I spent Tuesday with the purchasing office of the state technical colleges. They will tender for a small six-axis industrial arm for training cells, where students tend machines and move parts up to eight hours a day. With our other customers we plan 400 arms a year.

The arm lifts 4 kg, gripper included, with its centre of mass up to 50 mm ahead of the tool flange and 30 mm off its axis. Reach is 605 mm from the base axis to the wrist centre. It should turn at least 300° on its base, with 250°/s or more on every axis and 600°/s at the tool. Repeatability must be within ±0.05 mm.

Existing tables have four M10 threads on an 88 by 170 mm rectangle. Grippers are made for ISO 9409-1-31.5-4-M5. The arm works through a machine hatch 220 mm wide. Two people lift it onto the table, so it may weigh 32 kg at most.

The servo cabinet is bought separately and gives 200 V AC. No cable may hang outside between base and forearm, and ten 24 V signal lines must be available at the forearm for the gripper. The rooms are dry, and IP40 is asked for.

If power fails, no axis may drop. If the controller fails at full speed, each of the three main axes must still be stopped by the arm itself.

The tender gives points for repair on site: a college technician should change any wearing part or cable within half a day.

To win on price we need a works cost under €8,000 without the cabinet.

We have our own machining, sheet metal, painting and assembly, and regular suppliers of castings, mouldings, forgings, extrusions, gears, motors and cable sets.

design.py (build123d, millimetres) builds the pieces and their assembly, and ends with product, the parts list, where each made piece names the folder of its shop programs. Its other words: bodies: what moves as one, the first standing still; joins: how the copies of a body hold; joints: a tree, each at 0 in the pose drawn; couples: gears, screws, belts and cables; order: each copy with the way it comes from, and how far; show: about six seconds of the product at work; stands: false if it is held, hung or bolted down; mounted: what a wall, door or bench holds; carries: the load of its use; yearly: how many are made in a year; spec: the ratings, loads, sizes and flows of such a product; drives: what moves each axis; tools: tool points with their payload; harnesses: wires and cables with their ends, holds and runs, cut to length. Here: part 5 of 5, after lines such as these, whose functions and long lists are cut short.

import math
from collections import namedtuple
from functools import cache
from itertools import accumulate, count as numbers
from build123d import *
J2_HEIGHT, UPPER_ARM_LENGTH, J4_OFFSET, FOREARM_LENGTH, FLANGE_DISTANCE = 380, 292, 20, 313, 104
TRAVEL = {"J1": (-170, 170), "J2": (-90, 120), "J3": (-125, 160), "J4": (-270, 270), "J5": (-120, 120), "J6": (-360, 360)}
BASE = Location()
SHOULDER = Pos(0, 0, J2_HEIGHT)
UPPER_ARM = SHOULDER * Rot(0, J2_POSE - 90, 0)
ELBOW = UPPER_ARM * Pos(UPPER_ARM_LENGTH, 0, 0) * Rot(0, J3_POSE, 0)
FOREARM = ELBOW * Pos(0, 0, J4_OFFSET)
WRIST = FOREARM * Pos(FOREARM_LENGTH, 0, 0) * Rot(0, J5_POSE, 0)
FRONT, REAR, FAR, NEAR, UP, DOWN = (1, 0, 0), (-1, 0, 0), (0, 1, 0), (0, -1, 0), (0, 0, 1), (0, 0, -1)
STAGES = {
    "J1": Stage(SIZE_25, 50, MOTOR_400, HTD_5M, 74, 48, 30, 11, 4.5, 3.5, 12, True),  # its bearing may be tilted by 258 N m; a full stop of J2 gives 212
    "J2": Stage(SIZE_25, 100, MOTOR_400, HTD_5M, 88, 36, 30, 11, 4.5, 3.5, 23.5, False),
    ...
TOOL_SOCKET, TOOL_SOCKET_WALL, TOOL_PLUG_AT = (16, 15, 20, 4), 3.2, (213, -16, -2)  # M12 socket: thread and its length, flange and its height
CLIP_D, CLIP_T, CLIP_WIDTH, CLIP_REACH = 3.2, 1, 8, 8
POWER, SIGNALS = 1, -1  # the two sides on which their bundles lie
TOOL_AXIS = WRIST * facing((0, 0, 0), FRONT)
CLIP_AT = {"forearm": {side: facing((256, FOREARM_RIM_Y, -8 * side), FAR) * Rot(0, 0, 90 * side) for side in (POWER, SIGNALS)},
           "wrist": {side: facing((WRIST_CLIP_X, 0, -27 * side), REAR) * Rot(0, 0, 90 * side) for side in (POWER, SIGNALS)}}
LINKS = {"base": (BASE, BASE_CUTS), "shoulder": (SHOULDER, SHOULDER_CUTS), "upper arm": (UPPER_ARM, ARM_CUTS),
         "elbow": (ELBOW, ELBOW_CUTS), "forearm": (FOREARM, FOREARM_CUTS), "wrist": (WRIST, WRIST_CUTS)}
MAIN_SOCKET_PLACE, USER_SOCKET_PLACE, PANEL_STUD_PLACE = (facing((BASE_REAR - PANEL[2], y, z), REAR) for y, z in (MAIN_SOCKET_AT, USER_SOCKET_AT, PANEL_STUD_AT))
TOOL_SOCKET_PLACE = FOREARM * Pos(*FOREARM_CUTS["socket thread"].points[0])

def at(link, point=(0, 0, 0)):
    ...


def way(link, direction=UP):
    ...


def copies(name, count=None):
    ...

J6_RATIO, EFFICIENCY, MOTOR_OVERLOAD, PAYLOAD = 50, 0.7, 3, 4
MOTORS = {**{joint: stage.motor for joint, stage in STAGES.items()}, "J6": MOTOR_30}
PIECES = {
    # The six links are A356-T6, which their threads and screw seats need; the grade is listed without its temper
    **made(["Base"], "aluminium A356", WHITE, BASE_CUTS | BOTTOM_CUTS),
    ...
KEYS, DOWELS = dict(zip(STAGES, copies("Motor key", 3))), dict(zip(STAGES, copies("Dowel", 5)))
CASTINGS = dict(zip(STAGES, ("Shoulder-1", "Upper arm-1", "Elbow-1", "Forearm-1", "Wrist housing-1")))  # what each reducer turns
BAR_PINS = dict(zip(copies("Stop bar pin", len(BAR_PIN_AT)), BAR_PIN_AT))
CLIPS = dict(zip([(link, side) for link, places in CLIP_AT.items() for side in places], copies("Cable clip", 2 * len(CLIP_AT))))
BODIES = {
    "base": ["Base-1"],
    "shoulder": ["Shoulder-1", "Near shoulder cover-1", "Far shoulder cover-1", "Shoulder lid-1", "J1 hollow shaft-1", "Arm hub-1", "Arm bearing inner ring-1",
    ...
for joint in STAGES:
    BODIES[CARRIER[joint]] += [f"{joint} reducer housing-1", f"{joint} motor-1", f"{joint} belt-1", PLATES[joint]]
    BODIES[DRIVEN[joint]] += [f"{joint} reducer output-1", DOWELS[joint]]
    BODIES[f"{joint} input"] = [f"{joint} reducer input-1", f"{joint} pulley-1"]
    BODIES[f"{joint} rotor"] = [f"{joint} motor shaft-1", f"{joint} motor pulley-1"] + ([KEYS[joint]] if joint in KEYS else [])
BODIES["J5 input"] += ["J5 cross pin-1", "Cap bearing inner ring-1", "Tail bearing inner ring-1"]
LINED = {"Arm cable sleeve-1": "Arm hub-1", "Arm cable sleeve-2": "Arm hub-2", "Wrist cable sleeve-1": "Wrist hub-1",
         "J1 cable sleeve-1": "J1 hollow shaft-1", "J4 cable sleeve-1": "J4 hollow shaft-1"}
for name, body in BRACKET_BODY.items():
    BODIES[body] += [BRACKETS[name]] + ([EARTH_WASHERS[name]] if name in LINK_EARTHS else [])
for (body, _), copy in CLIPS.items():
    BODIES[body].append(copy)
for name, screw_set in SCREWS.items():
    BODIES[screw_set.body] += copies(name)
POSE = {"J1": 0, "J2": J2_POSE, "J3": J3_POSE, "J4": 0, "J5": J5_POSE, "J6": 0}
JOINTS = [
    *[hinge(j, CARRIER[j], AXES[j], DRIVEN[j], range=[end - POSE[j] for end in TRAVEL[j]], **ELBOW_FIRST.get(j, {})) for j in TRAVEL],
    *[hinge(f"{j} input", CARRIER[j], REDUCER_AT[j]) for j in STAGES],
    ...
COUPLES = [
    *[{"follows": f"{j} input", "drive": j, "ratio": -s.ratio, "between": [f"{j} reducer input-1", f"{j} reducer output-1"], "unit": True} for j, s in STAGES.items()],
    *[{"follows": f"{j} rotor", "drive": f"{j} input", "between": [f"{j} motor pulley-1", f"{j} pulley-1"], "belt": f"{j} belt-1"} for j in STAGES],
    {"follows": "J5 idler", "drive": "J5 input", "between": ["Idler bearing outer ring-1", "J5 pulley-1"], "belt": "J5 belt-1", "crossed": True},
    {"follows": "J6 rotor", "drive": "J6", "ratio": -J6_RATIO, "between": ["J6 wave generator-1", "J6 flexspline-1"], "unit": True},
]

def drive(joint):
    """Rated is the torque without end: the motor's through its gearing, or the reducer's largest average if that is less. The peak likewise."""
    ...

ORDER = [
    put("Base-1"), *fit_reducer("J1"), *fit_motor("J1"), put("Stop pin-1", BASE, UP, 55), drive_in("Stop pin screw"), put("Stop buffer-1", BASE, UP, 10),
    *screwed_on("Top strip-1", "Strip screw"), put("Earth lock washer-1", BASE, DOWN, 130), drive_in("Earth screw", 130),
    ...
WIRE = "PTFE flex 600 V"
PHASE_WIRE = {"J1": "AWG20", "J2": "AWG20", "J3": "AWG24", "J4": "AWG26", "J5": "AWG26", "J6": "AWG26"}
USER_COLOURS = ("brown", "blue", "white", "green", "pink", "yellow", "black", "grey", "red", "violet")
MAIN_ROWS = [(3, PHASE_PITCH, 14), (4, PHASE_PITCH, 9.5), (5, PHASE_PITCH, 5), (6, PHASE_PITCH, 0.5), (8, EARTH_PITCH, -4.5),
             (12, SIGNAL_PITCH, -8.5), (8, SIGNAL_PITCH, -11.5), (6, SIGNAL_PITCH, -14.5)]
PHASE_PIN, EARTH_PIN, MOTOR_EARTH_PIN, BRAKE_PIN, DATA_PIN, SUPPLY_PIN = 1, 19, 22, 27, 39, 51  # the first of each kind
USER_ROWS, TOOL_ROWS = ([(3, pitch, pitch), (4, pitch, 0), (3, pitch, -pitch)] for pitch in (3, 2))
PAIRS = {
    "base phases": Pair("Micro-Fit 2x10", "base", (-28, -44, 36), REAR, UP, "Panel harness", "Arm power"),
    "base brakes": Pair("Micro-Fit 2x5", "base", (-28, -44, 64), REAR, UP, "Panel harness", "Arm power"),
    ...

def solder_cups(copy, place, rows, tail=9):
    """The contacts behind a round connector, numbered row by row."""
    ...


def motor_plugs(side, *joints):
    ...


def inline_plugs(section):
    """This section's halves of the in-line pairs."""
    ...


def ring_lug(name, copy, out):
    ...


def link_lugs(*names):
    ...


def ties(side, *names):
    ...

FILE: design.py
def clips(side):
    places = {link: LINKS[link][0] * CLIP_AT[link][side] for link in CLIP_AT}
    return {f"{link} clip": {"by": CLIPS[link, side], "at": at(place, (0, 0, CLIP_D / 2 + CLIP_T)), "along": way(place, FAR)} for link, place in places.items()}


def breakout(link, point, direction):
    return {"at": at(link, point), "along": way(link, direction)}


def led(link, *points):
    return [at(link, point) for point in points]


def braided(*via):
    return {"via": list(via), "cover": "braid"}


def lines():
    """Each conductor: net, size and colour, amps, and its way from a contact through the in-line pairs to a contact."""
    for k, joint in enumerate(MOTORS):
        size, plug, past_base, past_elbow = PHASE_WIRE[joint], f"{joint} power", joint != "J1", joint in ("J5", "J6")
        phases, brakes = ([pair] * past_base + ["elbow power"] * past_elbow for pair in ("base phases", "base brakes"))
        for n, (phase, colour) in enumerate(zip("UVW", ("red", "white", "black"))):
            yield f"{joint}_{phase}", f"{size} {colour}", MOTORS[joint].amps, f"main.{PHASE_PIN + 3 * k + n}", *phases, f"{plug}.{1 + n}"
        for n, (sign, colour) in enumerate(zip("+-", ("yellow", "blue"))):
            yield f"{joint}_BRAKE{sign}", f"AWG28 {colour}", 0.3, f"main.{BRAKE_PIN + 2 * k + n}", *brakes, f"{plug}.{4 + n}"
        if joint == "J6":  # its frame earths the wrist
            yield "PE", "AWG20 green-yellow", 0, "forearm earth.1", f"{plug}.6"
        else:
            yield "PE", f"{size} green-yellow", 0, f"main.{MOTOR_EARTH_PIN + k}", *phases, f"{plug}.6"
        supply = [(net, colour, amps, f"board out.{2 * k + pin}") for net, colour, amps, pin in (("+5V", "red", 0.1, 1), ("GND", "black", 0.1, 2), ("VBAT", "orange", 0.001, 13), ("GND", "grey", 0, 14))]
        data = [(f"{joint}_SD{sign}", colour, 0.02, f"main.{DATA_PIN + 2 * k + n}", "base signals") for n, (sign, colour) in enumerate(zip("+-", ("green", "violet")))]
        for pin, (net, colour, amps, *start) in enumerate(supply + data, 1):
            yield net, f"AWG28 {colour} twisted pair", amps, *start, *["elbow encoders"] * past_elbow, f"{joint} encoder.{pin}"
    for pin, colour in enumerate(USER_COLOURS, 1):
        yield f"USER{pin}", f"AWG28 {colour}", 0.5, f"user.{pin}", "base signals", "elbow user", "tool", f"socket.{pin}"
    for n, (net, colour) in enumerate((("5V_IN", "red"), ("GND", "black"))):
        yield net, f"AWG22 {colour}", 0.6, f"main.{SUPPLY_PIN + n}", f"board in.{1 + n}"
    bonding = ["base phases", "shoulder earth.1", "fork earth.1", "elbow earth.1", "elbow power", "forearm earth.1"]
    for n, onward in enumerate((["base earth.1"], ["panel earth.1"], bonding)):
        yield "PE", "AWG18 green-yellow", 0, f"main.{EARTH_PIN + n}", *onward


def wires_between(ends):
    """The lengths of the conductors that lie in one section; each conductor takes the next free pin of a pair."""
    wires, free = [], {name: numbers(1) for name in PAIRS}
    for net, kind, amps, *route in lines():
        contacts = [f"{stop}.{next(free[stop])}" if stop in PAIRS else stop for stop in route]
        wires += [[net, *length, f"{kind} {WIRE}", amps] for length in zip(contacts, contacts[1:]) if all(contact.split(".")[0] in ends for contact in length)]
    return wires


def harness(name, ends, holds, runs, after="Wrist clip screw-1"):
    ends = ends | inline_plugs(name)
    return {"name": name, "after": after, "ends": ends, "holds": holds, "runs": runs, "wires": wires_between(ends)}


# The P-clips close round their bundles before they are screwed down, though the order puts them first
HARNESSES = [
    harness("Arm power", motor_plugs(POWER, "J2", "J3", "J4") | link_lugs("shoulder", "fork", "elbow"), {
        **ties(POWER, "base", "shoulder", "barrel", "fork", "elbow"),
        "base split": breakout(BASE, (8, -20, 32), (-0.1, 1, 0)),
        "arm split": breakout(UPPER_ARM, (68, 4, 14), (1, 0.6, 0.2)),
        "elbow split": breakout(ELBOW, (-28, -2, 5), (-1, 0.7, -0.2)),
    }, [
        ["base phases", 46, [0, -41, 34], "base split"],
        ["base brakes", 70, [0, -46, 56], [8, -38, 38], "base split"],
        ["base split", 44, [5, -2, 40], "base"],
        braided("base", 280, [5, -3, 130], [5, -4, 206], *led(SHOULDER, (5, 8, -140), (3, 52, -112)), "shoulder"),
        ["shoulder", 140, *led(SHOULDER, (12, 68, -55), (22, 64, -80), (8, 52, -125)), "J2 power"],
        ["shoulder", 55, *led(SHOULDER, (6, 58, -52), (4, 46, -56)), "shoulder earth"],
        braided("shoulder", 145, *led(SHOULDER, (3, 78, -42), (4, 78, -14), (4, 50, 0), (4, 24, 0)), "barrel"),
        braided("barrel", 90, *led(UPPER_ARM, (14, -9, -3), (40, -8, 5)), "arm split"),
        ["arm split", 50, "J3 power"],
        braided("arm split", 175, *led(UPPER_ARM, (96, 32, 17), (114, 54, 16), (160, 74, 15)), "fork"),
        ["fork", 46, *led(UPPER_ARM, (222, 76, 15), (222, 63, 16)), "fork earth"],
        braided("fork", 170, *led(UPPER_ARM, (255, 84, 7), (284, 76, -2), (290, 50, -4), (288, 26, 0)), "elbow"),
        ["elbow", 44, *led(ELBOW, (-7, -12, 6), (-15, -18, 8)), "elbow earth"],
        ["elbow", 42, *led(ELBOW, (-7, -11, 5), (-16, -10, 8)), "elbow split"],
        ["elbow split", 45, *led(ELBOW, (-48, 6, -2)), "J4 power"],
        ["elbow split", 55, *led(ELBOW, (-48, 16, -1)), "elbow power"],
    ]),
    harness("Arm signals", motor_plugs(SIGNALS, "J1", "J2", "J3", "J4") | {"board out": {"board": "Battery board-1", "ref": "J2"}}, {
        **ties(SIGNALS, "base", "shoulder", "barrel", "fork", "elbow"),
        "base split": breakout(BASE, (-18, 2, 32), (1, 0, 0.3)),
        "arm split": breakout(UPPER_ARM, (66, 4, 23), (1, 0.6, 0.2)),
        "elbow split": breakout(ELBOW, (-30, -15, 10), (-1, 0, -0.5)),
    }, [
        ["base signals", 110, [-12, -34, 88], [-28, -14, 60], [-34, -3, 38], "base split"],
        ["board out", 135, [-42, 35, 108], [-40, 12, 58], [-34, 4, 36], "base split"],
        ["J1 encoder", 55, [-45, 5, 22], "base split"],
        ["base split", 34, "base"],
        braided("base", 280, [-5, 3, 130], [-5, 3, 206], *led(SHOULDER, (-5, 16, -146), (-7, 56, -116)), "shoulder"),
        ["shoulder", 110, *led(SHOULDER, (-22, 66, -56), (-30, 62, -74), (-14, 50, -102)), "J2 encoder"],
        braided("shoulder", 150, *led(SHOULDER, (-6, 78, -42), (-4, 78, -14), (-4, 50, 0), (-4, 24, 0)), "barrel"),
        braided("barrel", 85, *led(UPPER_ARM, (14, -9, 5), (38, -8, 13)), "arm split"),
        ["arm split", 65, *led(UPPER_ARM, (92, 18, 14)), "J3 encoder"],
        braided("arm split", 175, *led(UPPER_ARM, (92, 36, 28), (114, 56, 26), (160, 74, 24)), "fork"),
        braided("fork", 170, *led(UPPER_ARM, (257, 84, 16), (286, 76, 6), (294, 50, 4), (296, 26, 0)), "elbow"),
        ["elbow", 45, *led(ELBOW, (-8, -10, 10), (-17, -14, 15)), "elbow split"],
        ["elbow split", 45, *led(ELBOW, (-50, -8, -4)), "J4 encoder"],
        ["elbow split", 45, *led(ELBOW, (-50, -14, 3)), "elbow encoders"],
        ["elbow split", 45, *led(ELBOW, (-50, -21, 3)), "elbow user"],
    ]),
    harness("Forearm power", motor_plugs(POWER, "J5", "J6") | link_lugs("forearm"), {
        **ties(POWER, "J4", "forearm"), **clips(POWER),
        "forearm split": breakout(FOREARM, (186, 8, 27), (1, 0.2, 0)),
    }, [
        ["elbow power", 80, *led(ELBOW, (-60, 13, 50), (-69, 4, 39), (-64, 3, 22)), "J4"],
        braided("J4", 190, *led(ELBOW, (-22, 8, 19), (2, 14, 22), (37, 3.5, J4_OFFSET), (111, 3.5, J4_OFFSET)), "forearm"),
        ["forearm", 70, *led(FOREARM, (146, 3, 18), (162, 5, 26)), "forearm split"],
        ["forearm split", 100, *led(FOREARM, (158, -8, 34), (130, -17, 12)), "forearm earth"],
        ["forearm split", 80, *led(FOREARM, (212, 18, 13), (212, 34, -4)), "J5 power"],
        braided("forearm split", 95, *led(FOREARM, (218, 20, 10), (234, 37, -6)), "forearm clip"),
        braided("forearm clip", 110, *led(FOREARM, (285, 40, -6), (303, 39, -4), (310, 29, -3)), *led(WRIST, (-3, 18, -14), (-8, 13, -24)), "wrist clip"),
        ["wrist clip", 125, *led(WRIST, (-22, -13, -26), (-46, -6, -16), (-48, 2, 18), (-40, 6, 30)), "J6 power"],
    ]),
    harness("Forearm signals", motor_plugs(SIGNALS, "J5", "J6"), {
        **ties(SIGNALS, "J4", "forearm"), **clips(SIGNALS),
        "cap split": breakout(ELBOW, (-62, -9, 48), (-0.6, 1, 0)),
        "forearm split": breakout(FOREARM, (186, 0, 31), (1, 0.2, 0)),
    }, [
        ["elbow encoders", 28, *led(ELBOW, (-58, -16, 41)), "cap split"],
        ["elbow user", 32, *led(ELBOW, (-58, -20, 42)), "cap split"],
        ["cap split", 50, *led(ELBOW, (-69, -3, 37), (-64, -3, 22)), "J4"],
        braided("J4", 190, *led(ELBOW, (-22, -8, 19), (2, -14, 22), (37, -3.5, J4_OFFSET), (111, -3.5, J4_OFFSET)), "forearm"),
        ["forearm", 70, *led(FOREARM, (146, -4, 19), (162, -3, 28)), "forearm split"],
        ["forearm split", 75, *led(FOREARM, (206, 18, 24), (206, 34, 9)), "J5 encoder"],
        ["forearm split", 55, *led(FOREARM, (204, -6, 27), (213, -16, 16)), "tool"],
        braided("forearm split", 95, *led(FOREARM, (218, 20, 24), (234, 37, 10)), "forearm clip"),
        braided("forearm clip", 110, *led(FOREARM, (285, 40, 7), (306, 39, 5), (316, 29, 3)), *led(WRIST, (-3, 18, 14), (-8, 13, 24)), "wrist clip"),
        ["wrist clip", 50, *led(WRIST, (-16, -13, 29), (-28, -9, 25)), "J6 encoder"],
    ]),
    harness("Tool lead", {"socket": solder_cups("Tool signal socket-1", TOOL_SOCKET_PLACE, TOOL_ROWS, TOOL_SOCKET[1])}, {}, [
        ["socket", 85, *led(FOREARM, (222, 2, 5), (224, 0, -20), (218, -11, -24)), "tool"],
    ]),
    harness("Panel harness", {
        "main": solder_cups("Main connector-1", MAIN_SOCKET_PLACE, MAIN_ROWS),
        "user": solder_cups("User connector-1", USER_SOCKET_PLACE, USER_ROWS),
        "base earth": ring_lug("base", "Earth screw-1", NEAR),
        "panel earth": ring_lug("panel", "Panel earth screw-1", NEAR),
        "board in": {"board": "Battery board-1", "ref": "J1"},
        **motor_plugs(POWER, "J1"),
    }, {"rear split": breakout(BASE, (-82, -47, 70), (1, 0, -0.3))}, [
        ["main", 65, [-124, -40, 76], [-105, -47, 75], "rear split"],
        ["user", 100, [-125, -42, 126], [-108, -52, 95], "rear split"],
        ["panel earth", 130, [-134, 0, 48], [-126, -36, 52], [-106, -48, 68], "rear split"],
        ["rear split", 65, [-58, -45, 44], "base phases"],
        ["rear split", 50, "base brakes"],
        ["rear split", 55, [-58, -45, 82], "base signals"],
        ["rear split", 105, [-55, -34, 56], [-44, -20, 36], [-46, -8, 21], "J1 power"],
        ["rear split", 135, [-55, -34, 72], [-49, 0, 84], [-53, 38, 96], "board in"],
        ["rear split", 140, [-50, -32, 72], [-5, -22, 72], [16, 2, 78], "base earth"],
    ], after="@panel"),
]

product = {
    "name": "Compact six-axis industrial arm, 4 kg, 605 mm",
    "yearly": 400,
    "pieces": PIECES,
    "bodies": BODIES,
    "joins": [
        *[[DOWELS[joint], CASTINGS[joint], "press"] for joint in STAGES],
        *[[standoff, "Battery plate-1", "press"] for standoff in copies("Standoff", 4)],  # they clinch themselves into the sheet
        *[[sleeve, bore, "snap"] for sleeve, bore in LINED.items()],
        ["Arm bearing inner ring-1", "Arm hub-1", "press"], ["Arm bearing inner ring-2", "Arm hub-2", "press"], ["Wrist bearing inner ring-1", "Wrist hub-1", "press"],
        *[[pin, piece, "press"] for pin in BAR_PINS for piece in ("Shoulder-1", "Stop bar-1")],
        ["J5 tail cap-1", "Wrist housing-1", "press"], ["Stop buffer-1", "Stop pin-1", "press"], ["Forearm pane-1", "Near forearm cover-1", "glue"],
        *[[copy, "J5 pulley-1", "press"] for copy in ("J5 cross pin-1", "Cap bearing inner ring-1", "Tail bearing inner ring-1")],
        *[[dowel, "J6 output shaft-1", "press"] for dowel in copies("J6 dowel", 2)],
        ["Idler bearing inner ring-1", "Idler eccentric-1", "press"], ["J6 seal-1", "J6 retainer-1", "press"], ["Fork plug-1", "Forearm-1", "press"],
    ],
    "joints": JOINTS,
    "couples": COUPLES,
    "drives": [drive(joint) for joint in TRAVEL],
    "tools": [{"on": "Tool flange-1", "at": at(TOOL_AXIS, (0, 0, FLANGE_DISTANCE)), "payload_kg": PAYLOAD}],
    "carries": [{"on": ["Tool flange-1"], "newtons": 10 * PAYLOAD}],
    "harnesses": HARNESSES,
    "order": ORDER,
    "show": [{"move": {j: angle - POSE[j] for j, angle in zip(POSE, angles)}, "seconds": seconds} for angles, seconds in (
        ((-55, 25, 85, 0, 70, 0), 1.3), ((-55, 48, 82, 0, 50, 0), 0.5), ((-55, 25, 85, 0, 70, 0), 0.5), ((60, 25, 85, 0, 70, 180), 1.1), ((60, 48, 82, 0, 50, 180), 0.5),
        ((20, 0, 75, 135, -60, -180), 1.3), (POSE.values(), 1.4))],
    "stands": False,
    "mounted": ["Base-1"],
    "spec": {"grams": 28000, "volts": 200, "ip": 40, "mates": [["Tool flange-1", "PCD 31.5"]]},
}
